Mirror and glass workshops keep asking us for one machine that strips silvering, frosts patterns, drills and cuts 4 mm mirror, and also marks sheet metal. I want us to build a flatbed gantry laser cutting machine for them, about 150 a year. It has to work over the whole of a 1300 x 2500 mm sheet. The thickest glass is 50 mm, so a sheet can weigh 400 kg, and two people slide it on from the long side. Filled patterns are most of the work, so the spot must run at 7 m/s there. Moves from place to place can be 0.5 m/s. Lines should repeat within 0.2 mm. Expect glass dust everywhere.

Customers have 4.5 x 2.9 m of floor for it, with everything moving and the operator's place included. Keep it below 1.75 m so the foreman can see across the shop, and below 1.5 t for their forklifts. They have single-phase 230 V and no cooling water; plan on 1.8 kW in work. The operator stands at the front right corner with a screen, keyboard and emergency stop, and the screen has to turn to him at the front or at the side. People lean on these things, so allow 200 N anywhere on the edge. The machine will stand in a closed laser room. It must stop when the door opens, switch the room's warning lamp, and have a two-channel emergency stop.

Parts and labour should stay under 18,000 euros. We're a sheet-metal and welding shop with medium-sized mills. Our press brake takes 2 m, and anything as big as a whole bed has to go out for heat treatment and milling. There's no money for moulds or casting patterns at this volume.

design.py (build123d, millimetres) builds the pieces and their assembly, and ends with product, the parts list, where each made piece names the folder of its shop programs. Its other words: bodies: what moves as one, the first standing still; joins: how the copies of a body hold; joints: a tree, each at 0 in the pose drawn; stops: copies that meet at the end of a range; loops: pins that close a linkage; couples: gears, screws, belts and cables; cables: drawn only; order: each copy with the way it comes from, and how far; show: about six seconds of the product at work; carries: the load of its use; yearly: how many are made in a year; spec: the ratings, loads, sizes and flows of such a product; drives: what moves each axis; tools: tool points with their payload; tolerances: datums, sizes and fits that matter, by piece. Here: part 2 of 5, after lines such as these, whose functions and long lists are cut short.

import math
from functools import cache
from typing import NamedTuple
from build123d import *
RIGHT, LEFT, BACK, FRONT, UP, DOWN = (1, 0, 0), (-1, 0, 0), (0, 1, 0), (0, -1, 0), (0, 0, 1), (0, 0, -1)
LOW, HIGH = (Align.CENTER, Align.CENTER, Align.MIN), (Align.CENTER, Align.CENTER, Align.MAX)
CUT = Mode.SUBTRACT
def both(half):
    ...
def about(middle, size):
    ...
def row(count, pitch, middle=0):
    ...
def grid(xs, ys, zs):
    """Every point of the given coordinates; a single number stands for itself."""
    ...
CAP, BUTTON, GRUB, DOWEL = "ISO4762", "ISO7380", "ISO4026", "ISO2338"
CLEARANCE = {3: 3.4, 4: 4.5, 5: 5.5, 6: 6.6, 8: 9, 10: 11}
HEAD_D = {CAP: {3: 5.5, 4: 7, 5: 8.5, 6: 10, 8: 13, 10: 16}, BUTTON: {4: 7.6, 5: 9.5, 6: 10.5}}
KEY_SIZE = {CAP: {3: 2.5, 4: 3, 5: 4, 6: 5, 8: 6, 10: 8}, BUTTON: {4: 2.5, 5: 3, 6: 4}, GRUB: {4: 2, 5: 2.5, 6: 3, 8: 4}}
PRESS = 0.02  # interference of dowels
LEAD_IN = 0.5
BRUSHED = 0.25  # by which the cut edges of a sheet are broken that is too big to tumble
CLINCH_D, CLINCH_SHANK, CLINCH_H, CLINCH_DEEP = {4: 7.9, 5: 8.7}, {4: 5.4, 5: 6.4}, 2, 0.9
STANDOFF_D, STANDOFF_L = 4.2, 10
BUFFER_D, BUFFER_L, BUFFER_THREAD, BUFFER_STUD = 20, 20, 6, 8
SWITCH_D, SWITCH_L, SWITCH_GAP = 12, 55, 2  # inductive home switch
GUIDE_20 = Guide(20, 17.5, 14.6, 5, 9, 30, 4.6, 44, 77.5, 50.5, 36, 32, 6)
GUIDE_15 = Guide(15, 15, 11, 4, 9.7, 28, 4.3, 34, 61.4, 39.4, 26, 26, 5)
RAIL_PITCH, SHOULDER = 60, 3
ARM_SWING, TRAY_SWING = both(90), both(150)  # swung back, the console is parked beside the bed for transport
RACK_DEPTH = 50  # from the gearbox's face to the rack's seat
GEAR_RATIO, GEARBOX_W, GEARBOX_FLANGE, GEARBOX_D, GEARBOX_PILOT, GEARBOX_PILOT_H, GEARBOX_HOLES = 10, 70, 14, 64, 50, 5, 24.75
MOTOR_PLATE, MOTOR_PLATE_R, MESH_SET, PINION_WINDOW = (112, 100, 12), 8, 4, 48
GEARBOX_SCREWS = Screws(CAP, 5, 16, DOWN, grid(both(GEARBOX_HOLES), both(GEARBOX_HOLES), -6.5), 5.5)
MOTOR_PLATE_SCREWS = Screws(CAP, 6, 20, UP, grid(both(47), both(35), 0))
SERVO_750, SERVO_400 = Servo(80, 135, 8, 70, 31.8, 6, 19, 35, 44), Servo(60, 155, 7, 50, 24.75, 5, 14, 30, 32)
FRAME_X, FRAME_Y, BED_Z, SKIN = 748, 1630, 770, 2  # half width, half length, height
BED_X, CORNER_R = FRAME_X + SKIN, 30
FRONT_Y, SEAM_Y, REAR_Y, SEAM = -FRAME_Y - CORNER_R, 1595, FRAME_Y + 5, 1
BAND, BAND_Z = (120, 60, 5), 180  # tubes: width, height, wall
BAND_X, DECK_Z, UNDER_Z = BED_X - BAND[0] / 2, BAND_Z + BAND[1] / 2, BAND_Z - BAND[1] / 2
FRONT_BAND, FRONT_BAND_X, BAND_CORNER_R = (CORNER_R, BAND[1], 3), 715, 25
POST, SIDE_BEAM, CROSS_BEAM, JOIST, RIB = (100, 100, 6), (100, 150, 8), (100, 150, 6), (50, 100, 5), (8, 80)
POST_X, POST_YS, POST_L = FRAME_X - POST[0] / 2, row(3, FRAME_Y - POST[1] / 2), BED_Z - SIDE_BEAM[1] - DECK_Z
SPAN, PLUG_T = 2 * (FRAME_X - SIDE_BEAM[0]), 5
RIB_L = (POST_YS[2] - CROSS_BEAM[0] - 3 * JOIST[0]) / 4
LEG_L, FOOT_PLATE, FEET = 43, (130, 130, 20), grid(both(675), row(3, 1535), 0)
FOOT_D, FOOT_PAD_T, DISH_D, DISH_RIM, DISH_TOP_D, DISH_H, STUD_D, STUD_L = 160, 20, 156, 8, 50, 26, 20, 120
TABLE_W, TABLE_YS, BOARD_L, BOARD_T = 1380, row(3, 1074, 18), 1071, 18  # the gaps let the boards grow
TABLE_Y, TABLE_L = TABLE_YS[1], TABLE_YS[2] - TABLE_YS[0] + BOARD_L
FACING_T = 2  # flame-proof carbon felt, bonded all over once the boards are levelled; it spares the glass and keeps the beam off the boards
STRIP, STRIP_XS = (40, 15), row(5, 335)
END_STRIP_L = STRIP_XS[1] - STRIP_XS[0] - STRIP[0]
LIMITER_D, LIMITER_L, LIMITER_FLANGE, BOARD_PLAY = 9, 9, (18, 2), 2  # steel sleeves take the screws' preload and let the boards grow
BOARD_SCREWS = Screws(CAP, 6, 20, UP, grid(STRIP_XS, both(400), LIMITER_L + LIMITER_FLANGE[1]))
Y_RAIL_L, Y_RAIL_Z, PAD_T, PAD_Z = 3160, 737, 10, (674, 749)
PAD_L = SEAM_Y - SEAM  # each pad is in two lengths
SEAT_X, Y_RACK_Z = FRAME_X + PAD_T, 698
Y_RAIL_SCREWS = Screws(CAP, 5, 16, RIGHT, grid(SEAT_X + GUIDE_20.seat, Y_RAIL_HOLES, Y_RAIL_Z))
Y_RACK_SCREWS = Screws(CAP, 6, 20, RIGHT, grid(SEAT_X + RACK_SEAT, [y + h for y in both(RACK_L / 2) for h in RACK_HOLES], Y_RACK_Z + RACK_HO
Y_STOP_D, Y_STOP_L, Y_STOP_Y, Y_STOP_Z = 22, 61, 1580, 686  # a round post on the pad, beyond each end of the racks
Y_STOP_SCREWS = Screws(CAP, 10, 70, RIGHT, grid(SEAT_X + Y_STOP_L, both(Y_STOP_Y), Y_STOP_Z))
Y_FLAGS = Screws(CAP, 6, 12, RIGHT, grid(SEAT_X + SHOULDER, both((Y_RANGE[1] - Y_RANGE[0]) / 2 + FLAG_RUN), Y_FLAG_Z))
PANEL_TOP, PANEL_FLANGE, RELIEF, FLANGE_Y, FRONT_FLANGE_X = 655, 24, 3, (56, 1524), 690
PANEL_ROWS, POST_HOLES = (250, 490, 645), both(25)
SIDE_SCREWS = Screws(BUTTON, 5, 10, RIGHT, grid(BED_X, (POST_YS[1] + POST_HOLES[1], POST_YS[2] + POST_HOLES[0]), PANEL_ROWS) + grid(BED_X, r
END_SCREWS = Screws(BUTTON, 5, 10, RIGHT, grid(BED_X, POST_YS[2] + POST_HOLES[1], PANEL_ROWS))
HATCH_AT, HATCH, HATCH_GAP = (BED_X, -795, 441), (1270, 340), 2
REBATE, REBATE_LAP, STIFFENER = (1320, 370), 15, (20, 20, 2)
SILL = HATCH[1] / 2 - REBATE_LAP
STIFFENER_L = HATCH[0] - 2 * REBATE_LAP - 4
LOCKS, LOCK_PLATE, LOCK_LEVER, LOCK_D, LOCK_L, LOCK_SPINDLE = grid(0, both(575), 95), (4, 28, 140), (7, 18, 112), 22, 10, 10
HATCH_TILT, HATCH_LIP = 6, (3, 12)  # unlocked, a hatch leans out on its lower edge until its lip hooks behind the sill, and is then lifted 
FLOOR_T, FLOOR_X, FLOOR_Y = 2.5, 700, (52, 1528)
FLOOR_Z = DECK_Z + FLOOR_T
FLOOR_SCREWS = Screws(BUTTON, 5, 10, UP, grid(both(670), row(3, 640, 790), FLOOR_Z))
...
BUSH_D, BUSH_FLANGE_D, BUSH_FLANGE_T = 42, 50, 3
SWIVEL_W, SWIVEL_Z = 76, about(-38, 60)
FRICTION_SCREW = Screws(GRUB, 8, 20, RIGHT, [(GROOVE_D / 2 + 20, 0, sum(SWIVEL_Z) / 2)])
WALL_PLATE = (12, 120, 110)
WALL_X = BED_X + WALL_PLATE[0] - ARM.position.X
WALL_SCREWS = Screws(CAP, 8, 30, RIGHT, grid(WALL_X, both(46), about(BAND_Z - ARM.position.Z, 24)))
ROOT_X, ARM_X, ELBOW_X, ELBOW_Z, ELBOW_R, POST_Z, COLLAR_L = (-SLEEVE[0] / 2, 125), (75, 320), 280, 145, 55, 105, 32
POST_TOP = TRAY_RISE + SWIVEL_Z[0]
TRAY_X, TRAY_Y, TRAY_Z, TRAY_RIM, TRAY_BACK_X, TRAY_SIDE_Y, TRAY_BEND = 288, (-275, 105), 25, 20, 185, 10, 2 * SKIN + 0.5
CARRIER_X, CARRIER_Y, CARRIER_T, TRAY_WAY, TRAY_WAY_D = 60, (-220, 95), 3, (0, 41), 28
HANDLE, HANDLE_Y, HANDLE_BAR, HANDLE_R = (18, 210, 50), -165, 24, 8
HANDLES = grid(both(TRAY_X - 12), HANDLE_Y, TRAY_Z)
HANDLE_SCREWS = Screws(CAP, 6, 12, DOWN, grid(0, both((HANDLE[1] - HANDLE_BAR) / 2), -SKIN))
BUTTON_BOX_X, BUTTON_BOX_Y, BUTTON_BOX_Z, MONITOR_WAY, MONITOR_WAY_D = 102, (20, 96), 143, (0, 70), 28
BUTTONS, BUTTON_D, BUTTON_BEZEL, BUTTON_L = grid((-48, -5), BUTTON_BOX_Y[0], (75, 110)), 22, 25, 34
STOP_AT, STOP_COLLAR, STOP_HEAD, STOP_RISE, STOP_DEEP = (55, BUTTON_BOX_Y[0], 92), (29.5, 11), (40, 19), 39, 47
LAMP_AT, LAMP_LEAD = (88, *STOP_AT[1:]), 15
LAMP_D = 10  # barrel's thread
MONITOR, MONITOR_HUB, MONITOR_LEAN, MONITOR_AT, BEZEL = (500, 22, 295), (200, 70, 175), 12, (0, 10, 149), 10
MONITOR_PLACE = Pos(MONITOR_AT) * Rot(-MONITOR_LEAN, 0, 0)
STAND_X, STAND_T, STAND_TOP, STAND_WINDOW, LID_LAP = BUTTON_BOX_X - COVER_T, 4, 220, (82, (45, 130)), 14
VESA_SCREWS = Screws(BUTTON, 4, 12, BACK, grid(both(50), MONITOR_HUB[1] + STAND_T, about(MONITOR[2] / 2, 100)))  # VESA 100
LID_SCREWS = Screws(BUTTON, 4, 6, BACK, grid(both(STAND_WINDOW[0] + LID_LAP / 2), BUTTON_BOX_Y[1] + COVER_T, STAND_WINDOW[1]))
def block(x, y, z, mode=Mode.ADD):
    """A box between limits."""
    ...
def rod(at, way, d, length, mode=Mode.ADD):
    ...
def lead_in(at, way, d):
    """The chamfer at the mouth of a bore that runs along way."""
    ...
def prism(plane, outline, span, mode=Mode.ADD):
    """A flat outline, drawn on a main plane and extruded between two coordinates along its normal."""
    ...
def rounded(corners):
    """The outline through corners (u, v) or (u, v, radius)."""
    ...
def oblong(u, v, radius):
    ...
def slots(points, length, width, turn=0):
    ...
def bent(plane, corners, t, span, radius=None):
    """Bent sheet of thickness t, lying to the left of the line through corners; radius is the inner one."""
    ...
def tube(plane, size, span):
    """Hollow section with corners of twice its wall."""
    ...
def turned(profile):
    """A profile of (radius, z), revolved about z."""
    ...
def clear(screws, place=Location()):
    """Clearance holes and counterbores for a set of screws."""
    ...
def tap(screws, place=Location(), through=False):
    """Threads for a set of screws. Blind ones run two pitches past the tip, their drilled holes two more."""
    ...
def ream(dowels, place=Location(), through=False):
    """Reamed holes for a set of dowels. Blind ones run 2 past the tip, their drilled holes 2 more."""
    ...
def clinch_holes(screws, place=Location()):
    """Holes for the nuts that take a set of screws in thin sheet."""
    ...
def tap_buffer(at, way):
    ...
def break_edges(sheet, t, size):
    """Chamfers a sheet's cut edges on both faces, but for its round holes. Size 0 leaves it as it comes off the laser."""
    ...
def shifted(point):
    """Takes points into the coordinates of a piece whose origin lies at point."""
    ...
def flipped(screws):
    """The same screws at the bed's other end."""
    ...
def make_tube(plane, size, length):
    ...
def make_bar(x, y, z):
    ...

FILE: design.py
def make_band_corner():
    with BuildPart() as corner:
        bent(Plane.XY, [(FRONT_BAND_X - BED_X, 0), (0, 0), (0, CORNER_R)], FRONT_BAND[2], both(BAND[1] / 2), BAND_CORNER_R)
    return corner.part


def make_plug(size):
    """Closes a tube's end, flush."""
    w, h, wall = size
    with BuildPart() as plug:
        prism(Plane.XZ, oblong(both(w / 2 - wall), both(h / 2 - wall), wall), (-PLUG_T, 0))
    return plug.part


def make_band_plug():
    return make_plug(BAND)


def make_beam_plug():
    return make_plug(SIDE_BEAM)


def make_leg():
    return make_tube(Plane.XY, POST, LEG_L)


def make_foot_plate():
    with BuildPart() as plate:
        prism(Plane.XY, oblong(both(FOOT_PLATE[0] / 2), both(FOOT_PLATE[1] / 2), 2 * POST[2]), (0, FOOT_PLATE[2]))
        Hole(STUD_D / 2)
    return plate.part


def make_post():
    with BuildPart() as post:
        tube(Plane.XY, POST, (0, POST_L))
        tap(SIDE_SCREWS._replace(points=grid(BED_X, POST_HOLES, PANEL_ROWS[:2])), shifted((POST_X, 0, DECK_Z)), through=True)
    return post.part


def make_side_beam():
    with BuildPart() as beam:
        tube(Plane.XZ, SIDE_BEAM, both(FRAME_Y))
        for screws in (SIDE_SCREWS, END_SCREWS, flipped(SIDE_SCREWS), flipped(END_SCREWS)):
            tap(screws, shifted((POST_X, 0, BED_Z - SIDE_BEAM[1] / 2)), through=True)
    return beam.part


def make_cross_beam():
    return make_tube(Plane.YZ, CROSS_BEAM, SPAN)


def make_joist():
    return make_tube(Plane.YZ, JOIST, SPAN)


def make_rib():
    return make_bar(RIB[0], RIB_L, RIB[1])


def make_table_strip():  # each strip is in two lengths
    with BuildPart() as strip:
        block(both(STRIP[0] / 2), (0, TABLE_L / 2), (-STRIP[1], 0))
        for y in TABLE_YS:
            tap(BOARD_SCREWS, Pos(0, y - TABLE_Y, 0), through=True)
    return strip.part


def make_end_strip():
    return make_bar(END_STRIP_L, *STRIP)


def make_rear_pad():
    """Seats the Y rail over a shoulder and the rack under it."""
    origin = shifted((FRAME_X, 0, Y_RAIL_Z))
    with BuildPart() as pad:
        block((0, PAD_T), (0, PAD_L), [z - Y_RAIL_Z for z in PAD_Z])
        block((PAD_T, PAD_T + SHOULDER), (0, PAD_L), (Y_RACK_Z - Y_RAIL_Z, -GUIDE_20.width / 2))
        for screws in (Y_RAIL_SCREWS, Y_RACK_SCREWS, Y_FLAGS, Y_STOP_SCREWS):
            tap(screws, origin, through=True)
    return pad.part


def make_front_pad():
    with BuildPart() as pad:
        add(make_rear_pad())
        mirror(about=Plane.XZ, mode=Mode.REPLACE)
    return pad.part


def make_foot_dish():
    with BuildPart() as dish:
        turned([(STUD_D / 2, 0), (DISH_D / 2, 0), (DISH_D / 2, DISH_RIM), (DISH_TOP_D / 2, DISH_H), (STUD_D / 2, DISH_H)])
    return dish.part


def make_foot_pad():
    with BuildPart() as pad:
        Cylinder(FOOT_D / 2, FOOT_PAD_T, align=LOW)
    return pad.part


def make_y_stop():
    with BuildPart() as stop:
        Cylinder(Y_STOP_D / 2, Y_STOP_L, align=HIGH)
        chamfer(stop.edges().sort_by(Axis.Z)[-1], 2 * LEAD_IN)
        Hole(CLEARANCE[Y_STOP_SCREWS.d] / 2)
    return stop.part


def make_table_board():
    with BuildPart() as board:
        Box(TABLE_W, BOARD_L, BOARD_T, align=LOW)
        with Locations(*[(x, y, BOARD_T) for x, y, _ in BOARD_SCREWS.points]):
            CounterBoreHole((LIMITER_D + BOARD_PLAY) / 2, (LIMITER_FLANGE[0] + BOARD_PLAY) / 2, BOARD_T - LIMITER_L)
    return board.part


def make_table_facing():
    return make_bar(TABLE_W, TABLE_L, FACING_T)


# ---- Skin of the bed
def make_front_panel(edge=BRUSHED):
    with BuildPart() as panel:
        bent(Plane.XY, [(-BED_X, -SEAM_Y), (-BED_X, FRONT_Y), (BED_X, FRONT_Y), (BED_X, -SEAM_Y)], SKIN, (DECK_Z, BED_Z), CORNER_R - SKIN)
        block(both(FRONT_FLANGE_X + RELIEF), about(FRONT_Y, 4 * SKIN), (DECK_Z, DECK_Z + 2 * SKIN + 1), CUT)
        bent(Plane.YZ, [(FRONT_Y, BED_Z), (FRONT_Y, DECK_Z), (FRONT_Y + PANEL_FLANGE, DECK_Z)], SKIN, both(FRONT_FLANGE_X))
        clear(flipped(END_SCREWS))
        clear(flipped(END_SCREWS).mirrored())
        break_edges(panel, SKIN, edge)
    return panel.part


def make_front_cap(edge=BRUSHED):
    with BuildPart() as cap:
        depth = -SEAM_Y - FRONT_Y
        prism(Plane.XY, rounded([(-BED_X, depth), (-BED_X, 0, CORNER_R), (BED_X, 0, CORNER_R), (BED_X, depth)]), (0, SKIN))
        break_edges(cap, SKIN, edge)
    return cap.part


def make_rear_panel(edge=BRUSHED):
    with BuildPart() as panel:
        bent(Plane.XY, [(BED_X, SEAM_Y), (BED_X, REAR_Y), (-BED_X, REAR_Y), (-BED_X, SEAM_Y)], SKIN, (DECK_Z, PANEL_TOP))
        for screws in (END_SCREWS, END_SCREWS.mirrored(), FAN_SCREWS):
            clear(screws)
        prism(Plane.XZ, slots([(x, z + v) for x, _, z in FANS for v in row(9, 11)], 90, 6), about(REAR_Y, 4 * SKIN), CUT)
        clear(MAIN_SCREWS, Pos(MAIN_SWITCH_AT))
        rod(MAIN_SWITCH_AT, FRONT, 13, SKIN, CUT)
        rod(INLET_AT, FRONT, INLET_BACK[0] + 1, SKIN, CUT)
        clear(INLET_SCREWS, Pos(INLET_AT))
        rod(INTERLOCK_AT, BACK, INTERLOCK_THREAD + 0.2, SKIN, CUT)
        rod(KEY_SWITCH_AT, FRONT, BUTTON_D + 0.3, SKIN, CUT)
        break_edges(panel, SKIN, edge)
    return panel.part


def make_side_panel(edge=BRUSHED):
    with BuildPart() as panel:
        block((FRAME_X, BED_X), (SEAM / 2, SEAM_Y - SEAM), (DECK_Z, PANEL_TOP))
        block((FRAME_X, BED_X), (FLANGE_Y[0] - RELIEF, FLANGE_Y[1] + RELIEF), (DECK_Z, DECK_Z + 2 * SKIN + 1), CUT)
        bent(Plane.XZ, [(BED_X - PANEL_FLANGE, DECK_Z), (BED_X, DECK_Z), (BED_X, PANEL_TOP)], SKIN, FLANGE_Y)
        clear(SIDE_SCREWS)
        break_edges(panel, SKIN, edge)
    return panel.part


def make_tray_panel(edge=BRUSHED):
    with BuildPart() as panel:
        add(make_side_panel(edge=0))
        prism(Plane.YZ, slots([CABLE_SLOT_AT[1:]], *CABLE_SLOT), (FRAME_X, BED_X), CUT)
        clinch_holes(Y_TRAY_SCREWS)
        break_edges(panel, SKIN, edge)
    return panel.part


def make_hatch_panel(edge=BRUSHED):
    with BuildPart() as panel:
        add(make_side_panel(edge=0))
        mirror(about=Plane.XZ, mode=Mode.REPLACE)
        prism(Plane.YZ, oblong(about(HATCH_AT[1], HATCH[0] + 2 * HATCH_GAP), about(HATCH_AT[2], HATCH[1] + 2 * HATCH_GAP), 3 * HATCH_GAP), (FRAME_X, BED_X), CUT)
        break_edges(panel, SKIN, edge)
    return panel.part


def make_hatch_rebate():
    with BuildPart() as rebate:
        prism(Plane.YZ, oblong(both(REBATE[0] / 2), both(REBATE[1] / 2), 2 * SKIN), (-2 * SKIN, -SKIN))
        prism(Plane.YZ, oblong(both(HATCH[0] / 2 - REBATE_LAP), both(SILL), 1), (-2 * SKIN, -SKIN), CUT)
    return rebate.part


def make_hatch(edge=BRUSHED):
    with BuildPart() as hatch:
        prism(Plane.YZ, oblong(both(HATCH[0] / 2), both(HATCH[1] / 2), 2 * HATCH_GAP), (-SKIN, 0))
        for at in LOCKS:
            rod(at, LEFT, LOCK_D + 0.3, SKIN, CUT)
        break_edges(hatch, SKIN, edge)
    return hatch.part


def make_hatch_stiffener():  # the lower one stands on the rebate's sill
    w, h, wall = STIFFENER
    with BuildPart() as angle:
        block(both(STIFFENER_L / 2), (0, w), (0, wall))
        block(both(STIFFENER_L / 2), (0, wall), (0, h))
    return angle.part


def make_hatch_lip():
    return make_bar(HATCH_LIP[0], STIFFENER_L, HATCH_LIP[1])


def floor_sheet():
    block(both(FLOOR_X), FLOOR_Y, (DECK_Z, FLOOR_Z))
    clear(FLOOR_SCREWS)
    prism(Plane.XY, slots([p[:2] for p in FLOOR_VENTS], *VENT), (DECK_Z, FLOOR_Z), CUT)


def make_rear_floor(edge=BRUSHED):
    with BuildPart() as floor:
        floor_sheet()
        clinch_holes(SOURCE_SCREWS, SOURCE_PLACE)
        break_edges(floor, FLOOR_T, edge)
    return floor.part


def make_front_floor(edge=BRUSHED):
    with BuildPart() as floor:
        floor_sheet()
        mirror(about=Plane.XZ, mode=Mode.REPLACE)
        clinch_holes(MOUNT_SCREWS, MOUNT)
        rod(CONSOLE_HOLE, UP, GROMMET_D, FLOOR_T, CUT)
        break_edges(floor, FLOOR_T, edge)
    return floor.part


def make_mounting_plate():
    with BuildPart() as plate:
        bent(Plane.YZ, [(MOUNT_BASE + MOUNT_T, MOUNT_FOOT), (MOUNT_BASE + MOUNT_T, -MOUNT_T), (MOUNT_TOP, -MOUNT_T), (MOUNT_TOP, PANEL_FLANGE)], MOUNT_T, both(MOUNT_L / 2))
        clear(MOUNT_SCREWS)
        for screws in (UNIT_SCREWS, DIN_SCREWS, EARTH_SCREW):
            tap(screws, through=True)
        for x, y, _ in PCB_SCREWS.points:
            rod((x, y, 0), DOWN, STANDOFF_D, MOUNT_T, CUT)
    return plate.part


def make_interface_board():
    with BuildPart() as board:
        Box(*PCB, align=LOW)
        with Locations(*PCB_HOLES):
            Hole(PCB_HOLE / 2)
    return board.part


def trough_outline(wall, floor):
    """The chain trough's section, from the wall that carries it and the top of its floor."""
    (t, high), out = TROUGH_LEG, TROUGH_W
    return [(wall + u, floor + v) for u, v in ((0, -DUCT_T), (out, -DUCT_T), (out, TRAY_LIP), (out - DUCT_T, TRAY_LIP), (out - DUCT_T, 0), (t, 0), (t, high), (0, high))]


def trough_section(wall, floor):
    return rounded([(*corner, 1) for corner in trough_outline(wall, floor)])


def trough_notch():
    """Where the Y trough's leg gives way to the grommet."""
    return (BED_X, BED_X + TROUGH_LEG[0] + 2), (Y_TRAY_Y[0], CABLE_SLOT_AT[1] + CABLE_SLOT[0] / 2 + 3 * GROMMET_LIP), (Y_TRAY_Z + 2, Y_TRAY_Z + TROUGH_LEG[1])


def make_y_chain_tray():
    with BuildPart() as tray:
        prism(Plane.XZ, trough_section(BED_X, Y_TRAY_Z), Y_TRAY_Y)
        block(*trough_notch(), CUT)
        clear(Y_TRAY_SCREWS)
        clinch_holes(CHAIN_SCREWS, Y_CHAIN_ENDS[0])
    return tray.part


def make_tray_end():
    with BuildPart() as end:
        prism(Plane.XZ, oblong((BED_X, BED_X + TROUGH_W), (Y_TRAY_Z - DUCT_T, Y_TRAY_Z + TRAY_LIP), 1), (Y_TRAY_Y[0] - DUCT_T, Y_TRAY_Y[0]))
    return end.part


# ---- Bridge
def make_right_upright():
    (front, back), (low, high), (under, over) = UPRIGHT_Y, UPRIGHT_Z, HEEL_SLOT_Z
    (_, y, z), (w, h, t), beam = Y_PINION, MOTOR_PLATE, BEAM_Z - Y_RAIL_Z
    with BuildPart() as upright:
        prism(Plane.YZ, rounded([(front, low), (HEEL_Y, low), (HEEL_Y, under), (HEEL_SLOT_Y, under, CUTTER_R), (HEEL_SLOT_Y, over, CUTTER_R), (HEEL_Y, over),
                                 (HEEL_Y, HEEL_Z), (back, HEEL_Z, HEEL_R), (back, high), (front, high)]), (0, PLATE_T))
        prism(Plane.YZ, oblong(about(y, w + 1), (low + JACK_WALL, z + h / 2 + 1), MOTOR_PLATE_R - 1), (PLATE_T - t, PLATE_T), CUT)  # guides the motor plate
        rod(Y_PINION, LEFT, PINION_WINDOW, PLATE_T, CUT)
        tap(JACK_SCREW, through=True)
        tap(MOTOR_PLATE_SCREWS, Pos(Y_PINION) * Plane.YZ.location, through=True)
        clear(Y_BLOCK_SCREWS)
        clear(BEAM_SCREWS)
        for u, v in BEAM_DOWELS:
            rod((0, u, beam + v), RIGHT, DOWEL_D - PRESS, PLATE_T, CUT)
        rod((0, BEAM_WAY[0], beam + BEAM_WAY[1]), RIGHT, BEAM_WAY_D, PLATE_T, CUT)
        rod(Y_SWITCH_AT, RIGHT, SWITCH_D, SWITCH_L, CUT)
        for screws in (COVER_FRONT_SCREWS, COVER_REAR_SCREWS, CHAIN_ARM_SCREWS):
            tap(screws)
        tap(BUFFER_ARM_SCREWS)
        tap_buffer(*Y_BUFFERS[0])
    return upright.part


def make_mirrored(piece):
    with BuildPart() as left:
        add(piece)
        mirror(about=Plane.YZ, mode=Mode.REPLACE)
    return left.part


def make_left_upright():
    return make_mirrored(make_right_upright())


def make_buffer_arm():
    """Carries a front buffer. Datum: the buffer's axis, on the upright's edge."""
    (foot, low), half = BUFFER_ARM_FOOT, BUFFER_D / 2
    with BuildPart() as arm:
        prism(Plane.YZ, rounded([(-BUFFER_ARM_L, -half), (-foot, -half, SADDLE_R), (-foot, -low), (0, -low), (0, half), (-BUFFER_ARM_L, half)]), both(PLATE_T / 2))
        clear(BUFFER_ARM_SCREWS, shifted(BUFFER_ARM_AT))
        tap_buffer((0, -BUFFER_ARM_L, 0), FRONT)
    return arm.part


def make_right_cover(edge=BRUSHED):
    with BuildPart() as cover:
        bent(Plane.XY, [(0, COVER_Y[0]), (COVER_X, COVER_Y[0]), (COVER_X, UPRIGHT_Y[1])], COVER_T, (COVER_Z[0], UPRIGHT_Z[1]), COVER_R - COVER_T)
        block((0, BOX_X), (BOX_Y, UPRIGHT_Y[1]), (COVER_Z[0], BOX_TOP - COVER_T), CUT)
        block((0, BUFFER_NOTCH[0]), about(COVER_Y[0], 4 * COVER_T), BUFFER_NOTCH[1], CUT)
        clear(COVER_FRONT_SCREWS)
        break_edges(cover, COVER_T, edge)
    return cover.part


def make_left_cover(edge=BRUSHED):
    return make_mirrored(make_right_cover(edge))


def make_right_side_box(edge=BRUSHED):
    with BuildPart() as box:
        bent(Plane.XY, [(COVER_X - COVER_T, BOX_Y), (BOX_X, BOX_Y), (BOX_X, COVER_Y[1]), (0, COVER_Y[1])], COVER_T, (COVER_Z[0], BOX_TOP - COVER_T), BOX_R - COVER_T)
        block((0, BOX_OPEN), about(COVER_Y[1], 4 * COVER_T), (HEEL_Z, COVER_Z[1]), CUT)
        block((0, CHAIN_NOTCH[0]), about(COVER_Y[1], 4 * COVER_T), CHAIN_NOTCH[1], CUT)
        clear(COVER_REAR_SCREWS)
        break_edges(box, COVER_T, edge)
    return box.part


def make_left_side_box(edge=BRUSHED):
    return make_mirrored(make_right_side_box(edge))


def make_upright_cap(edge=BRUSHED):
    front, back = COVER_Y[0], UPRIGHT_Y[1]
    with BuildPart() as cap:
        prism(Plane.XY, rounded([(0, front), (COVER_X, front, COVER_R), (COVER_X, back), (0, back)]), both(COVER_T / 2))
        break_edges(cap, COVER_T, edge)
    return cap.part


def make_side_box_cap(edge=BRUSHED):
    step, back = UPRIGHT_Y[1], COVER_Y[1]
    with BuildPart() as cap:
        prism(Plane.XY, rounded([(COVER_X, BOX_Y), (BOX_X, BOX_Y, BOX_R), (BOX_X, back, BOX_R), (BOX_OPEN, back), (BOX_OPEN, step), (COVER_X, step)]), both(COVER_T / 2))
        break_edges(cap, COVER_T, edge)
    return cap.part


def make_chain_arm():
    t, (front, heel, back) = DUCT_T, CHAIN_ARM_Y
    with BuildPart() as arm:
        bent(Plane.XZ, [(CHAIN_ARM_X, CHAIN_ARM_Z), (PLATE_T, CHAIN_ARM_Z), (PLATE_T, CHAIN_ARM_Z - CHAIN_ARM_LEG)], t, (front, back))
        block((PLATE_T, PLATE_T + 3 * t), (heel, back), (CHAIN_ARM_Z - CHAIN_ARM_LEG, CHAIN_ARM_Z), CUT)
        clear(CHAIN_ARM_SCREWS)
        clinch_holes(CHAIN_SCREWS, UPRIGHTS[0].inverse() * Y_CHAIN_ENDS[1])
    return arm.part


def beam_outline(stock=0):
    """The extrusion's outside; stock stands on the seats of rails and rack."""
    top, seat = BEAM_H / 2, X_RAIL_ZS[1] - GUIDE_20.width / 2
    return [(-stock, -top), (BEAM_D, -top), (BEAM_D, top), (X_RACK_Y + RACK_RIB, top), (X_RACK_Y + RACK_RIB, top + SHOULDER), (X_RACK_Y, top + SHOULDER), (X_RACK_Y, top + stock),
            (-stock, top + stock), (-stock, seat), (-SHOULDER, seat), (-SHOULDER, -seat), (-stock, -seat)]


def beam_voids():
    """Its two chambers, drawn round the screw ports."""
    (front_y, port_z), (back_y, _), (dowel_y, dowel_z) = BEAM_PORTS[1], BEAM_PORTS[3], BEAM_DOWELS[1]
    front, back, top, web, boss = BEAM_FRONT, BEAM_D - BEAM_BACK, BEAM_H / 2 - BEAM_WALL, BEAM_WEB / 2, BEAM_BOSS / 2
    upper = [(front, web), (back, web), (back, port_z - boss), (back_y - boss, port_z - boss), (back_y - boss, port_z + boss), (back, port_z + boss), (back, top),
             (dowel_y + boss, top), (dowel_y + boss, dowel_z - boss), (dowel_y - boss, dowel_z - boss), (dowel_y - boss, top), (front, top),
             (front, port_z + boss), (front_y + boss, port_z + boss), (front_y + boss, port_z - boss), (front, port_z - boss)]
    return upper, [(y, -z) for y, z in upper[::-1]]


def make_beam():
    with BuildPart() as beam:
        prism(Plane.YZ, rounded(beam_outline()), both(BEAM_L / 2))
        for void in beam_voids():
            prism(Plane.YZ, rounded(void), both(BEAM_L / 2), CUT)
        for y, z in BEAM_PORTS + BEAM_DOWELS:
            rod((-BEAM_L / 2, y, z), RIGHT, PORT_D, BEAM_L, CUT)
        for place, screws, way in zip(UPRIGHTS, (BEAM_SCREWS, BEAM_SCREWS.mirrored()), (LEFT, RIGHT)):
            tap(screws, BRIDGE.inverse() * place)
            for y, z in BEAM_DOWELS:
                rod((place.position.X, y, z), way, DOWEL_D - PRESS, DOWEL_L - PLATE_T + 4, CUT)
        for screws in (X_RAIL_SCREWS, X_RACK_SCREWS, X_FLAGS, X_TRAY_SCREWS, PAN_SCREWS):
            tap(screws, through=True)
        tap(BOND_SCREW, BEAM_BOND, through=True)
        for place in X_STOPS:
            tap(X_STOP_SCREWS, place, through=True)
    return beam.part


def make_beam_shim():
    with BuildPart() as shim:
        prism(Plane.YZ, oblong((0, BEAM_D), both(BEAM_H / 2), SHIM_T), both(SHIM_T / 2))
        for (y, z), d in [(at, DOWEL_D + SHIM_PLAY) for at in BEAM_DOWELS] + [(at, CLEARANCE[BEAM_SCREWS.d]) for at in BEAM_PORTS] + [(BEAM_WAY, BEAM_WAY_D + 2 * SHIM_T)]:
            rod((-SHIM_T / 2, y, z), RIGHT, d, SHIM_T, CUT)
    return shim.part


def make_x_stop():
    (length, foot), (post, height) = X_STOP_FOOT, X_STOP_POST
    with BuildPart() as stop:
        prism(Plane.XZ, rounded([(-length, 0), (0, 0), (0, height, 3), (-post, height, 3), (-post, foot, SADDLE_R), (-length, foot)]), both(X_STOP_W / 2))
        clear(X_STOP_SCREWS)
        rod((0, 0, X_BUFFER_Z), LEFT, BUFFER_THREAD, post, CUT)
    return stop.part


def make_x_chain_tray():
    with BuildPart() as tray:
        prism(Plane.YZ, trough_section(BEAM_D, X_TRAY_Z), X_TRAY_X)
        clear(X_TRAY_SCREWS)
        clinch_holes(CHAIN_SCREWS, BRIDGE.inverse() * X_CHAIN_ENDS[0])
    return tray.part


def make_cable_pan(edge=BRUSHED):
    under = X_TRAY_Z - DUCT_T
    with BuildPart() as pan:
        bent(Plane.YZ, [(BEAM_D, X_TRAY_Z + TROUGH_LEG[1]), (BEAM_D, under), (PAN_Y, under), (PAN_Y, X_TRAY_Z + TRAY_LIP)], DUCT_T, PAN_X)
        clear(PAN_SCREWS)
        break_edges(pan, DUCT_T, edge)
    return pan.part


def make_motor_plate():  # slides on its slots to set the mesh
    w, h, t = MOTOR_PLATE
    with BuildPart() as plate:
        prism(Plane.XY, oblong(both(w / 2), both(h / 2), MOTOR_PLATE_R), (-t, 0))
        Hole(GEARBOX_PILOT / 2)
        lead_in((0, 0, 0), DOWN, GEARBOX_PILOT)
        clear(GEARBOX_SCREWS)
        prism(Plane.XY, slots([p[:2] for p in MOTOR_PLATE_SCREWS.points], CLEARANCE[6] + MESH_SET, CLEARANCE[6], 90), (-t, 0), CUT)
    return plate.part


# ---- Carriage
def apron_steps():
    """The apron's seat, and the room for its bend."""
    low = CARRIAGE_Z[0]
    return ((0, APRON_SEAT), (low, APRON_TOP + 0.5)), ((0, APRON_SEAT + 2), (low, low + 2))


def make_carriage_plate():
    with BuildPart() as plate:
        block(both(COLUMN_X), (0, PLATE_T), CARRIAGE_Z)
        for y, z in apron_steps():
            block(both(COLUMN_X), y, z, CUT)
        clear(X_BLOCK_SCREWS)
        clear(SHELF_SCREWS)
        for dowels in (SHELF_DOWELS, Z_RAIL_PINS):
            ream(dowels, through=True)
        for screws in (Z_RAIL_SCREWS, BRACKET_SCREWS, APRON_SCREWS):
            tap(screws)
        for z in (TOP_HOUSING_Z, LOW_HOUSING_Z):
            tap(HOUSING_SCREWS, Pos(0, 0, z))
        rod(Z_SWITCH_AT, BACK, SWITCH_D, SWITCH_L, CUT)
    return plate.part


def make_carriage_apron(edge=BRUSHED):
    """Keeps glass dust out of the plate's counterbores."""
    face, under = APRON_SEAT - COVER_T, CARRIAGE_Z[0] - COVER_T
    with BuildPart() as apron:
        bent(Plane.YZ, [(face, APRON_TOP), (face, under), (PLATE_T, under)], COVER_T, both(COLUMN_X))
        clear(APRON_SCREWS)
        break_edges(apron, COVER_T, edge)
    return apron.part


def make_carriage_shelf():
    step = STRIKE_Y[0] - CUTTER_R
    half = [(INSIDE_X, PLATE_T), (INSIDE_X, step), (STRIKE_X, step, CUTTER_R), (STRIKE_X, COLUMN_Y - COVER_T, 3)]
    with BuildPart() as shelf:
        prism(Plane.XY, rounded(half + [(-x, *rest) for x, *rest in half[::-1]]), SHELF_Z)
        ream(SHELF_DOWELS)
        tap(BOND_SCREW, SHELF_BOND)
        rod(X_PINION, DOWN, PINION_WINDOW, RACK_DEPTH, CUT)
        tap(MOTOR_PLATE_SCREWS, Pos(X_PINION), through=True)
        rod(X_SWITCH_AT, UP, SWITCH_D, SWITCH_L, CUT)
        for screws in (SHELF_SCREWS, COLUMN_SCREWS, COLUMN_SCREWS.mirrored(), DUCT_SCREWS):
            tap(screws)
    return shelf.part

def housing_block(buffer_way):
    w, d, h = HOUSING
    block(both(w / 2), (-d, 0), both(h / 2))
    clear(HOUSING_SCREWS)
    tap(STRIP_SCREWS)
    tap_buffer((Z_BUFFER_X, SCREW_Y, buffer_way[2] * h / 2), buffer_way)


def make_top_housing():
    top = (0, SCREW_Y, HOUSING[2] / 2)
    with BuildPart() as housing:
        housing_block(DOWN)
        rod(top, DOWN, HOUSING_BORE, HOUSING[2], CUT)
        rod(top, DOWN, FIXED_BEARING[2], FIXED_SEAT, CUT)
        lead_in(top, DOWN, FIXED_BEARING[2])
        tap(RETAINER_SCREWS)
    return housing.part


def make_low_housing():  # its bearing floats
    top = (0, SCREW_Y, HOUSING[2] / 2)
    with BuildPart() as housing:
        housing_block(UP)
        rod(top, DOWN, HOUSING_BORE, HOUSING[2], CUT)
        rod(top, DOWN, FREE_BEARING[2], FREE_SEAT, CUT)
        lead_in(top, DOWN, FREE_BEARING[2])
    return housing.part


def make_bearing_retainer():
    with BuildPart() as retainer:
        prism(Plane.XY, oblong(both(RETAINER[0] / 2), both(RETAINER[1] / 2), 5), (0, RETAINER[2]))
        Hole(HOUSING_BORE / 2)
        clear(RETAINER_SCREWS, shifted((0, SCREW_Y, HOUSING[2] / 2)))
    return retainer.part


def make_bearing_spacer():
    with BuildPart() as spacer:
        Cylinder(SPACER_D / 2, SPACER_L, align=LOW)
        Hole(JOURNAL_D / 2 + 0.1)
    return spacer.part


def make_screw_guard(edge=BRUSHED):
    with BuildPart() as guard:
        block(both(HOUSING[0] / 2), (-HOUSING[1] - COVER_T, -HOUSING[1]), about(Z_RAIL_Z, Z_RAIL_L))
        for z in (TOP_HOUSING_Z, LOW_HOUSING_Z):
            clear(STRIP_SCREWS, Pos(0, 0, z))
        break_edges(guard, COVER_T, edge)
    return guard.part


def make_motor_bracket():  # its slots tension the belt
    span = (CARRIAGE_Z[1], CARRIAGE_Z[1] + BRACKET_T)
    with BuildPart() as bracket:
        block(both(INSIDE_X), (0, BRACKET_D), span)
        rod(Z_MOTOR_AT, UP, SERVO_400.pilot, BRACKET_T, CUT)
        lead_in(Z_MOTOR_AT, UP, SERVO_400.pilot)
        tap(Z_MOTOR_SCREWS, CARRIAGE.inverse() * Z_MOTOR, through=True)
        prism(Plane.XY, slots([p[:2] for p in BRACKET_SCREWS.points], CLEARANCE[6] + 2 * BELT_SET, CLEARANCE[6], 90), span, CUT)
        for screws in (COLUMN_SCREWS, COLUMN_SCREWS.mirrored(), HOOD_SCREW):
            tap(screws)
    return bracket.part


def bracket_slot(screws):
    """The last of these screws moves with the motor's bracket."""
    prism(Plane.YZ, slots([screws.points[-1][1:]], CLEARANCE[screws.d] + 2 * BELT_SET, CLEARANCE[screws.d]), both(COLUMN_X), CUT)


def buffer_notch():
    block(both(COLUMN_X), STRIKE_Y, about(BEAM_H / 2 + X_BUFFER_Z, STRIKE_Y[1] - STRIKE_Y[0]), CUT)


def make_column_cover(edge=BRUSHED):
    with BuildPart() as cover:
        bent(Plane.XY, [(COLUMN_X, PLATE_T), (COLUMN_X, COLUMN_Y), (-COLUMN_X, COLUMN_Y)], COVER_T, COLUMN_Z)
        clear(COLUMN_SCREWS)
        bracket_slot(COLUMN_SCREWS)
        clear(DUCT_SCREWS)
        prism(Plane.XZ, slots([COLUMN_SLOT_AT[::2]], *COLUMN_SLOT), about(COLUMN_Y, 4 * COVER_T), CUT)
        clinch_holes(CLIP_SCREW)
        buffer_notch()
        break_edges(cover, COVER_T, edge)
    return cover.part


def make_column_side(edge=BRUSHED):  # lifts off with the cap as a hood, which bares belt and motors and leaves the cables
    with BuildPart() as side:
        block((-COLUMN_X, -INSIDE_X), (PLATE_T, COLUMN_Y - COVER_T), COLUMN_Z)
        clear(COLUMN_SCREWS.mirrored())
        bracket_slot(COLUMN_SCREWS)
        buffer_notch()
        break_edges(side, COVER_T, edge)
    return side.part


def make_column_cap(edge=BRUSHED):
    t, gap = COVER_T, 2 * COVER_T + 0.5
    with BuildPart() as cap:
        bent(Plane.XZ, [(COLUMN_X, CAP_Z), (COLUMN_X, COLUMN_TOP), (-COLUMN_X, COLUMN_TOP), (-COLUMN_X, CAP_Z)], t, (CAP_Y + gap, PLATE_T - t))
        bent(Plane.YZ, [(COLUMN_Y, COLUMN_TOP), (CAP_Y, COLUMN_TOP), (CAP_Y, CAP_Z)], t, both(COLUMN_X - gap))
        block(both(COLUMN_X), (PLATE_T, COLUMN_Y), (COLUMN_TOP - t, COLUMN_TOP))
        block((INSIDE_X, COLUMN_X), (t, PLATE_T - t), (CARRIAGE_Z[1] + 0.5, CAP_Z))
        bracket_slot(HOOD_SCREW)
        break_edges(cap, COVER_T, edge)
    return cap.part


def make_belt_guard():  # closes the cap's underside round the pulley
    with BuildPart() as guard:
        block(both(INSIDE_X), (CAP_Y + COVER_T, -1), (CAP_Z, CAP_Z + COVER_T))
        prism(Plane.XY, slots([(0, 0)], PULLEY_FLANGE_D + 2 - 2 * SCREW_Y, PULLEY_FLANGE_D + 2, 90), (CAP_Z, CAP_Z + COVER_T), CUT)
    return guard.part


def make_chain_duct():
    """Carries the X chain's moving end."""
    under, edge = DUCT_Z - DUCT_T, 2 * DUCT_T + 1
    with BuildPart() as duct:
        bent(Plane.YZ, [(COLUMN_Y + DUCT_T, SHELF_Z[0]), (COLUMN_Y + DUCT_T, under), (DUCT_Y, under), (DUCT_Y, DUCT_TOP)], DUCT_T, (DUCT_X[0] + edge, DUCT_X[1]))
        bent(Plane.XZ, [(DUCT_X[0], DUCT_TOP), (DUCT_X[0], under), (DUCT_X[1], under)], DUCT_T, (COLUMN_Y + edge, DUCT_Y - edge))
        clear(DUCT_SCREWS)
        clinch_holes(CHAIN_SCREWS, CARRIAGE.inverse() * X_CHAIN_ENDS[1])
    return duct.part


def make_saddle():
    """Joins the four Z blocks and, behind the guard, the ball nut."""
    (low, high), (under, over), inner, outer = SADDLE_LEGS, SADDLE_Z, SADDLE_X, SLIDE_X
    half = [(inner, under, SADDLE_R), (inner, low), (outer, low), (outer, high), (inner, high), (inner, over, SADDLE_R)]
    with BuildPart() as saddle:
        prism(Plane.XZ, rounded(half + [(-x, *rest) for x, *rest in half[::-1]]), (SLIDE_Y[1], SADDLE_Y[1]))
        block(both(inner), (SLIDE_Y[1], SADDLE_Y[0]), SADDLE_LEGS, CUT)
        for x in SADDLE_SEATS:
            block(x, (-GUIDE_15.top, 0), SADDLE_LEGS, CUT)
        rod((0, SCREW_Y, under), UP, NUT_D, over - under, CUT)
        lead_in((0, SCREW_Y, under), UP, NUT_D)
        clear(SLIDE_SCREWS)
        tap(NUT_SCREWS)
    return saddle.part


def make_slide_plate():
    with BuildPart() as plate:
        block(both(SLIDE_X), SLIDE_Y, SLIDE_Z)
        clear(SLIDE_SCREWS)
        clear(HEAD_SHELF_SCREWS, Pos(HEAD_AT))
        ream(HEAD_SHELF_DOWELS, Pos(HEAD_AT), through=True)
    return plate.part


# ---- Head
def make_head_shelf():
    (left, right), (front, back) = HEAD_SHELF_X, HEAD_SHELF_Y
    with BuildPart() as shelf:
        prism(Plane.XY, rounded([(left, front, 5), (right, front, 5), (right, back), (left, back)]), (-HEAD_SHELF_T, 0))
        Hole(LENS_D / 2 + 2)
        with Locations(POINTER * Pos(0, 0, 10) * Rot(0, -POINTER_TILT, 0)):
            Hole(POINTER_WAY_D / 2)
        clear(BASE_SCREWS)
        tap(HEAD_SHELF_SCREWS)
        ream(BASE_DOWELS, through=True)
        ream(HEAD_SHELF_DOWELS)
    return shelf.part


def make_head_base():
    with BuildPart() as base:
        block(HEAD_IN_X, HEAD_IN_Y, (0, BASE_T))
        Hole(LENS_D / 2 + 2)
        with Locations(POINTER):
            Cylinder(SWITCH_D / 2, SWITCH_L, align=LOW, mode=CUT)
        clear(BULKHEAD_SCREWS)
        for dowels in (BASE_DOWELS, BULKHEAD_DOWELS):
            ream(dowels, through=True)
        for screws in (BASE_SCREWS, POINTER_SCREW):
            tap(screws, through=True)
        for screws in (*END_PLATE_SCREWS, HEAD_COVER_SCREWS):
            tap(screws)
        for x in CLAMP_XS:
            clear(SADDLE_SCREWS, Pos(x, *BEAM_AXIS))
            ream(SADDLE_DOWEL, Pos(x, *BEAM_AXIS), through=True)
    return base.part


def end_plate(span, screws):
    (front, back), top = HEAD_IN_Y, HEAD_H - COVER_T
    prism(Plane.YZ, rounded([(front, 0), (back, 0), (back, top, 2 * COVER_T), (front, top, 2 * COVER_T)]), span)
    clear(screws)
    tap(HEAD_LID_SCREWS)


def make_scanner_end():
    with BuildPart() as plate:
        end_plate((HEAD_X[0], HEAD_IN_X[0]), END_PLATE_SCREWS[0])
    return plate.part


def make_fibre_end():
    with BuildPart() as plate:
        end_plate((HEAD_IN_X[1], HEAD_X[1]), END_PLATE_SCREWS[1])
        rod((HEAD_X[1], *BEAM_AXIS), LEFT, CONDUIT_GLAND[0] + 0.5, END_T, CUT)
    return plate.part


def make_head_cover(edge=BRUSHED):
    front, back = HEAD_Y
    with BuildPart() as cover:
        bent(Plane.YZ, [(back, 0), (back, HEAD_H), (front, HEAD_H), (front, 0)], COVER_T, about(sum(HEAD_X) / 2, HEAD_X[1] - HEAD_X[0] + 2), 2 * COVER_T)
        clear(HEAD_COVER_SCREWS)
        clear(HEAD_LID_SCREWS)
        break_edges(cover, COVER_T, edge)
    return cover.part


def make_bulkhead():  # stands dowelled on the base, square to the beam
    with BuildPart() as bulkhead:
        block(BULKHEAD_X, BULKHEAD_Y, (BASE_T, BULKHEAD_TOP))
        rod((BULKHEAD_X[0], *BEAM_AXIS), RIGHT, BULKHEAD_WAY_D, BULKHEAD_X[1] - BULKHEAD_X[0], CUT)
        clear(SCANNER_SCREWS)
        ream(SCANNER_DOWELS, through=True)
        tap(BULKHEAD_SCREWS)
        ream(BULKHEAD_DOWELS)
    return bulkhead.part


def make_isolator_saddle():
    with BuildPart() as saddle:
        block(both(CLAMP[0] / 2), both(CLAMP[1] / 2), (BASE_T - BEAM_AXIS[1], -CLAMP_GAP))
        rod((-CLAMP[0] / 2, 0, 0), RIGHT, ISOLATOR_D, CLAMP[0], CUT)
        tap(CLAMP_SCREWS)
        tap(SADDLE_SCREWS)
        ream(SADDLE_DOWEL)
    return saddle.part


def make_isolator_cap():
    with BuildPart() as cap:
        block(both(CLAMP[0] / 2), both(CLAMP[1] / 2), (CLAMP_GAP, CLAMP_CAP_H))
        rod((-CLAMP[0] / 2, 0, 0), RIGHT, ISOLATOR_D, CLAMP[0], CUT)
        clear(CLAMP_SCREWS)
    return cap.part


# ---- Console
def make_wall_plate():
    t, w, h = WALL_PLATE
    with BuildPart() as plate:
        prism(Plane.YZ, oblong(both(w / 2), (SWIVEL_Z[0], SWIVEL_Z[0] + h), t / 2), (WALL_X - t, WALL_X))
        clear(WALL_SCREWS)
    return plate.part


def make_swivel_housing(back):
    half, (low, high) = SWIVEL_W / 2, SWIVEL_Z
    with BuildPart() as housing:
        prism(Plane.XY, rounded([(back, -half, 3), (half, -half, 2 * SLEEVE[2]), (half, half, 2 * SLEEVE[2]), (back, half, 3)]), SWIVEL_Z)
        rod((0, 0, high), DOWN, BUSH_D, high - low, CUT)
        lead_in((0, 0, high), DOWN, BUSH_D)
        rod((PIN_X, 0, -1), DOWN, PIN_D - PRESS, PIN_L, CUT)
        rod((PIN_X, 0, -1), DOWN, PIN_D - 0.2, PIN_L + 3, CUT)
        tap(FRICTION_SCREW, through=True)
    return housing.part


def make_arm_housing():
    return make_swivel_housing(WALL_X)


def make_tray_housing():
    return make_swivel_housing(PIN_X - PIN_D - 1)


def bush_profile():
    bore, outside, flange, (low, high) = SPINDLE_D / 2, (BUSH_D + BUSH_PRESS) / 2, BUSH_FLANGE_D / 2, SWIVEL_Z
    return [(bore, low), (outside - LEAD_IN, low), (outside, low + LEAD_IN), (outside, high), (flange, high), (flange, high + BUSH_FLANGE_T), (bore + LEAD_IN, high + BUSH_FLANGE_T), (bore, high + BUSH_FLANGE_T - LEAD_IN)]


def make_swivel_bush():
    with BuildPart() as bush:
        turned(bush_profile())
        clear(FRICTION_SCREW)
    return bush.part


def spindle_body(high, bore_end):
    """Hollow for the cables; the friction screw runs in its groove."""
    outside, low, (under, over) = (SPINDLE_D - RUNNING) / 2, SPINDLE_Z[0], about(sum(SWIVEL_Z) / 2, GROOVE_W)
    turned([(0, low), (outside - 2 * LEAD_IN, low), (outside, low + 2 * LEAD_IN), (outside, under), (GROOVE_D / 2, under), (GROOVE_D / 2, over), (outside, over), (outside, high), (0, high)])
    rod((0, 0, low), UP, SPINDLE_BORE, bore_end - low, CUT)


def make_arm_spindle():  # welded into both walls of the sleeve
    with BuildPart() as spindle:
        spindle_body(SLEEVE[1], SLEEVE[1] - SPINDLE_END)
        rod((0, 0, SLEEVE[1] / 2), RIGHT, SPINDLE_WINDOW, SPINDLE_D, CUT)
    return spindle.part


def make_tray_spindle():
    with BuildPart() as spindle:
        spindle_body(SPINDLE_Z[1], SPINDLE_Z[1])
    return spindle.part


def make_stop_disc(swing=ARM_SWING):  # the pin meets the sides of its lug at both ends of the swing
    with BuildPart() as disc:
        Cylinder(DISC_D / 2, DISC_T, align=HIGH)
        with BuildSketch():
            for end, side in zip(swing, (1, -1)):
                with Locations(Rot(0, 0, -end) * Pos(0, side * (DISC_D - PIN_D) / 2)):
                    Rectangle(2 * DISC_D, DISC_D)
        extrude(amount=-DISC_T, mode=CUT)
        Cylinder(DISC_HUB_D / 2, DISC_T, align=HIGH)
        Hole(SPINDLE_D / 2 + 0.1)
    return disc.part


def make_tray_stop_disc():
    return make_stop_disc(TRAY_SWING)


def make_arm_sleeve():
    with BuildPart() as sleeve:
        tube(Plane.YZ, SLEEVE, ROOT_X)
        rod((0, 0, -SLEEVE[1] / 2), UP, SPINDLE_D, SLEEVE[1], CUT)
    return sleeve.part


def make_sleeve_plug():
    return make_plug(SLEEVE)


def make_arm_tube():
    return make_tube(Plane.YZ, TUBE, ARM_X[1] - ARM_X[0])


def make_console_post():
    return make_tube(Plane.XY, TUBE, POST_TOP - POST_Z)


def make_post_collar():
    return make_tube(Plane.XY, SLEEVE, COLLAR_L)


def elbow_lines():
    """The elbow's outer and inner face, from the post's axis at the arm's underside."""
    start, half = ELBOW_X - POST_REACH, SLEEVE[0] / 2
    return [(start, 0), (half, 0), (half, ELBOW_Z)], [(-half, ELBOW_Z), (-half, SLEEVE[1]), (start, SLEEVE[1])]


def make_elbow_back():
    with BuildPart() as back:
        bent(Plane.XZ, elbow_lines()[0], SLEEVE[2], both(TUBE[0] / 2), ELBOW_R)
    return back.part


def make_elbow_throat():
    with BuildPart() as throat:
        bent(Plane.XZ, elbow_lines()[1], SLEEVE[2], both(TUBE[0] / 2))
    return throat.part


def make_elbow_cheek():
    (a, b, c), (d, e, f) = elbow_lines()
    with BuildPart() as cheek:
        prism(Plane.XZ, rounded([a, (*b, ELBOW_R + SLEEVE[2]), c, d, (*e, SLEEVE[2]), f]), both(SLEEVE[2] / 2))
    return cheek.part


def make_tray_carrier():
    with BuildPart() as carrier:
        bent(Plane.XZ, [(-CARRIER_X, TRAY_Z - SKIN), (-CARRIER_X, 0), (CARRIER_X, 0), (CARRIER_X, TRAY_Z - SKIN)], CARRIER_T, CARRIER_Y)
        rod((0, 0, 0), UP, SPINDLE_D + 0.2, CARRIER_T, CUT)
    return carrier.part


def make_tray_hub():  # leads the spindle's moment into the carrier's flanges
    half = CARRIER_X - 2 * CARRIER_T
    with BuildPart() as hub:
        prism(Plane.XY, oblong(both(half), both(half), 2 * CARRIER_T), (CARRIER_T, SPINDLE_Z[1]))
        Hole(SPINDLE_D / 2 + 0.1)
    return hub.part


def make_tray_rim(length):
    """Bent down from an edge of the tray's flat, which lies along x."""
    with BuildPart() as rim:
        bent(Plane.YZ, [(1, TRAY_Z), (-TRAY_BEND, TRAY_Z), (-TRAY_BEND, TRAY_Z - TRAY_RIM)], SKIN, both(length / 2))
    return rim.part


def make_tray(edge=BRUSHED):
    half = [(TRAY_X - TRAY_BEND, TRAY_Y[0] + TRAY_BEND), (TRAY_X - TRAY_BEND, TRAY_SIDE_Y), (TRAY_BACK_X, TRAY_Y[1] - TRAY_BEND)]
    flat = half + [(-x, y) for x, y in half[::-1]]
    with BuildPart() as tray:
        prism(Plane.XY, rounded(flat), (TRAY_Z - SKIN, TRAY_Z))
        for a, b in zip(map(Vector, flat), map(Vector, flat[1:] + flat[:1])):
            with Locations(Location(Plane((a + b) / 2, x_dir=b - a, z_dir=UP))):
                add(make_tray_rim((b - a).length))
        rod((*TRAY_WAY, TRAY_Z), DOWN, TRAY_WAY_D, SKIN, CUT)
        for at in HANDLES:
            clear(HANDLE_SCREWS, Pos(at))
        break_edges(tray, SKIN, edge)
    return tray.part


def make_handle():
    (t, length, h), half, inner = HANDLE, HANDLE[1] / 2, HANDLE[1] / 2 - HANDLE_BAR
    with BuildPart() as handle:
        prism(Plane.YZ, rounded([(-half, 0), (-inner, 0), (-inner, h - HANDLE_BAR, HANDLE_R), (inner, h - HANDLE_BAR, HANDLE_R), (inner, 0), (half, 0), (half, h, 2 * HANDLE_R), (-half, h, 2 * HANDLE_R)]), both(t / 2))
        tap(HANDLE_SCREWS)
    return handle.part


def make_button_box():
    x, (front, back), edge = BUTTON_BOX_X, BUTTON_BOX_Y, 2 * COVER_T + 0.5
    with BuildPart() as box:
        bent(Plane.XY, [(-x, back), (-x, front), (x, front), (x, back)], COVER_T, (TRAY_Z, BUTTON_BOX_Z - edge))
        bent(Plane.YZ, [(back - STAND_T, BUTTON_BOX_Z), (front, BUTTON_BOX_Z), (front, TRAY_Z)], COVER_T, both(x - edge))
        for at in (*BUTTONS, STOP_AT):
            rod(at, BACK, BUTTON_D + 0.3, COVER_T, CUT)
        rod(LAMP_AT, BACK, LAMP_D + 0.2, COVER_T, CUT)
        rod((*MONITOR_WAY, BUTTON_BOX_Z), DOWN, MONITOR_WAY_D, COVER_T, CUT)
    return box.part


def make_monitor_stand(edge=BRUSHED):  # welded in as the button box's back
    back, lean = BUTTON_BOX_Y[1], math.tan(math.radians(MONITOR_LEAN))
    top = (MONITOR_PLACE * Pos(0, MONITOR_HUB[1] + STAND_T, STAND_TOP)).position
    with BuildPart() as stand:
        bent(Plane.YZ, [(back, TRAY_Z), (back, top.Z - (top.Y - back) / lean), (top.Y, top.Z)], STAND_T, both(STAND_X))
        prism(Plane.XZ, oblong(both(STAND_WINDOW[0]), STAND_WINDOW[1], 2 * STAND_T), (back - STAND_T, back), CUT)
        tap(LID_SCREWS, through=True)
        clear(VESA_SCREWS, MONITOR_PLACE)
        break_edges(stand, STAND_T, edge)
    return stand.part


def make_box_lid():
    (half, (low, high)), back = STAND_WINDOW, BUTTON_BOX_Y[1]
    with BuildPart() as lid:
        prism(Plane.XZ, oblong(both(half + LID_LAP), (low - LID_LAP, high + LID_LAP), STAND_T), (back, back + COVER_T))
        clear(LID_SCREWS)
    return lid.part


# ---- Bought parts
@cache
def make_screw(standard, d, length):
    with BuildPart() as screw:
        top, tip = {CAP: d, BUTTON: 0.55 * d, GRUB: 0}[standard], min(0.12 * d, 0.6)
        r = HEAD_D[standard][d] / 2 if top else d / 2
        shank = [(d / 2, -length), (d / 2, 0), (r, 0)]
        outline = {CAP: [*shank, (r, top)], BUTTON: [*shank, (0.9 * r, 0.4 * top), (0.42 * r, top)], GRUB: [(r - tip, -length), (r, tip - length), (r, 0)]}[standard]
        turned([(0, -length), *outline, (0, top)])
        with BuildSketch(Plane.XY.offset(top)):
            RegularPolygon(KEY_SIZE[standard][d] / 2, 6, major_radius=False)
        extrude(amount=-0.55 * top or -0.45 * d, mode=CUT)
    return screw.part


def make_nut(d, flats, height):
    with BuildPart() as nut:
        with BuildSketch():
            RegularPolygon(flats / 2, 6, major_radius=False)
            Circle(d / 2, mode=CUT)
        extrude(amount=height)
    return nut.part


@cache
def make_pin(d, length):
    with BuildPart() as pin:
        Cylinder(d / 2, length, align=LOW)
        chamfer(pin.edges().filter_by(GeomType.CIRCLE), 0.6)
    return pin.part


def make_stud():
    with BuildPart() as stud:
        Cylinder(STUD_D / 2, STUD_L, align=HIGH)
    return stud.part


def make_clinch_nut(d):
    with BuildPart() as nut:
        Cylinder(CLINCH_D[d] / 2, CLINCH_H, align=LOW)
        Cylinder(CLINCH_SHANK[d] / 2, CLINCH_DEEP, align=HIGH)
        Hole(d / 2)
    return nut.part


def make_ring(bore, outside, length):
    with BuildPart() as ring:
        Cylinder(outside / 2, length, align=LOW)
        Hole(bore / 2)
    return ring.part


def make_limiter():
    with BuildPart() as sleeve:
        Cylinder(LIMITER_FLANGE[0] / 2, LIMITER_FLANGE[1], align=HIGH)
        Cylinder(LIMITER_D / 2, LIMITER_FLANGE[1] + LIMITER_L, align=HIGH)
        Hole(CLEARANCE[BOARD_SCREWS.d] / 2)
    return sleeve.part


def make_buffer():
    with BuildPart() as buffer:
        Cylinder(BUFFER_D / 2, BUFFER_L, align=LOW)
        fillet(buffer.edges().sort_by(Axis.Z)[-1], 3)
        Cylinder(BUFFER_THREAD / 2, BUFFER_STUD, align=HIGH)
    return buffer.part


def make_barrel():
    """A threaded M12 barrel, from its working face: home switch or pointer."""
    with BuildPart() as barrel:
        Cylinder(SWITCH_D / 2, SWITCH_L - 8, align=LOW)
        Cylinder(SWITCH_D / 2 - 2, SWITCH_L, align=LOW)
    return barrel.part


def make_grommet(length, width, t, rise=0):
    """An oval one's membrane leaves a gap for the cables, too narrow for a hand; rise is that gap's offset."""
    with BuildPart() as grommet:
        for grow, span in ((2 * GROMMET_LIP, (-2, 0)), (0, (0, t)), (2, (t, t + 2))):
            if length > width:
                prism(Plane.XY, slots([(0, 0)], length + grow, width + grow), span)
            else:
                rod((0, 0, span[0]), UP, width + grow, span[1] - span[0])
        if length > width:
            prism(Plane.XY, slots([(0, rise)], length - 2 * GROMMET_LIP, GROMMET_GAP), (-2, t + 2), CUT)
        else:
            Hole(width / 2 - 3)
    return grommet.part


def make_gland(size):
    thread, flats, bore = size
    with BuildPart() as gland:
        add(make_nut(bore, flats, GLAND_NUT_H + 2))
        Cylinder(flats / 2 - 1, GLAND_L, align=LOW)
        fillet(gland.edges().filter_by(GeomType.CIRCLE).sort_by(Axis.Z)[-1], 4)
        Cylinder(thread / 2, GLAND_THREAD_L, align=HIGH)
        Hole(bore / 2)
    return gland.part
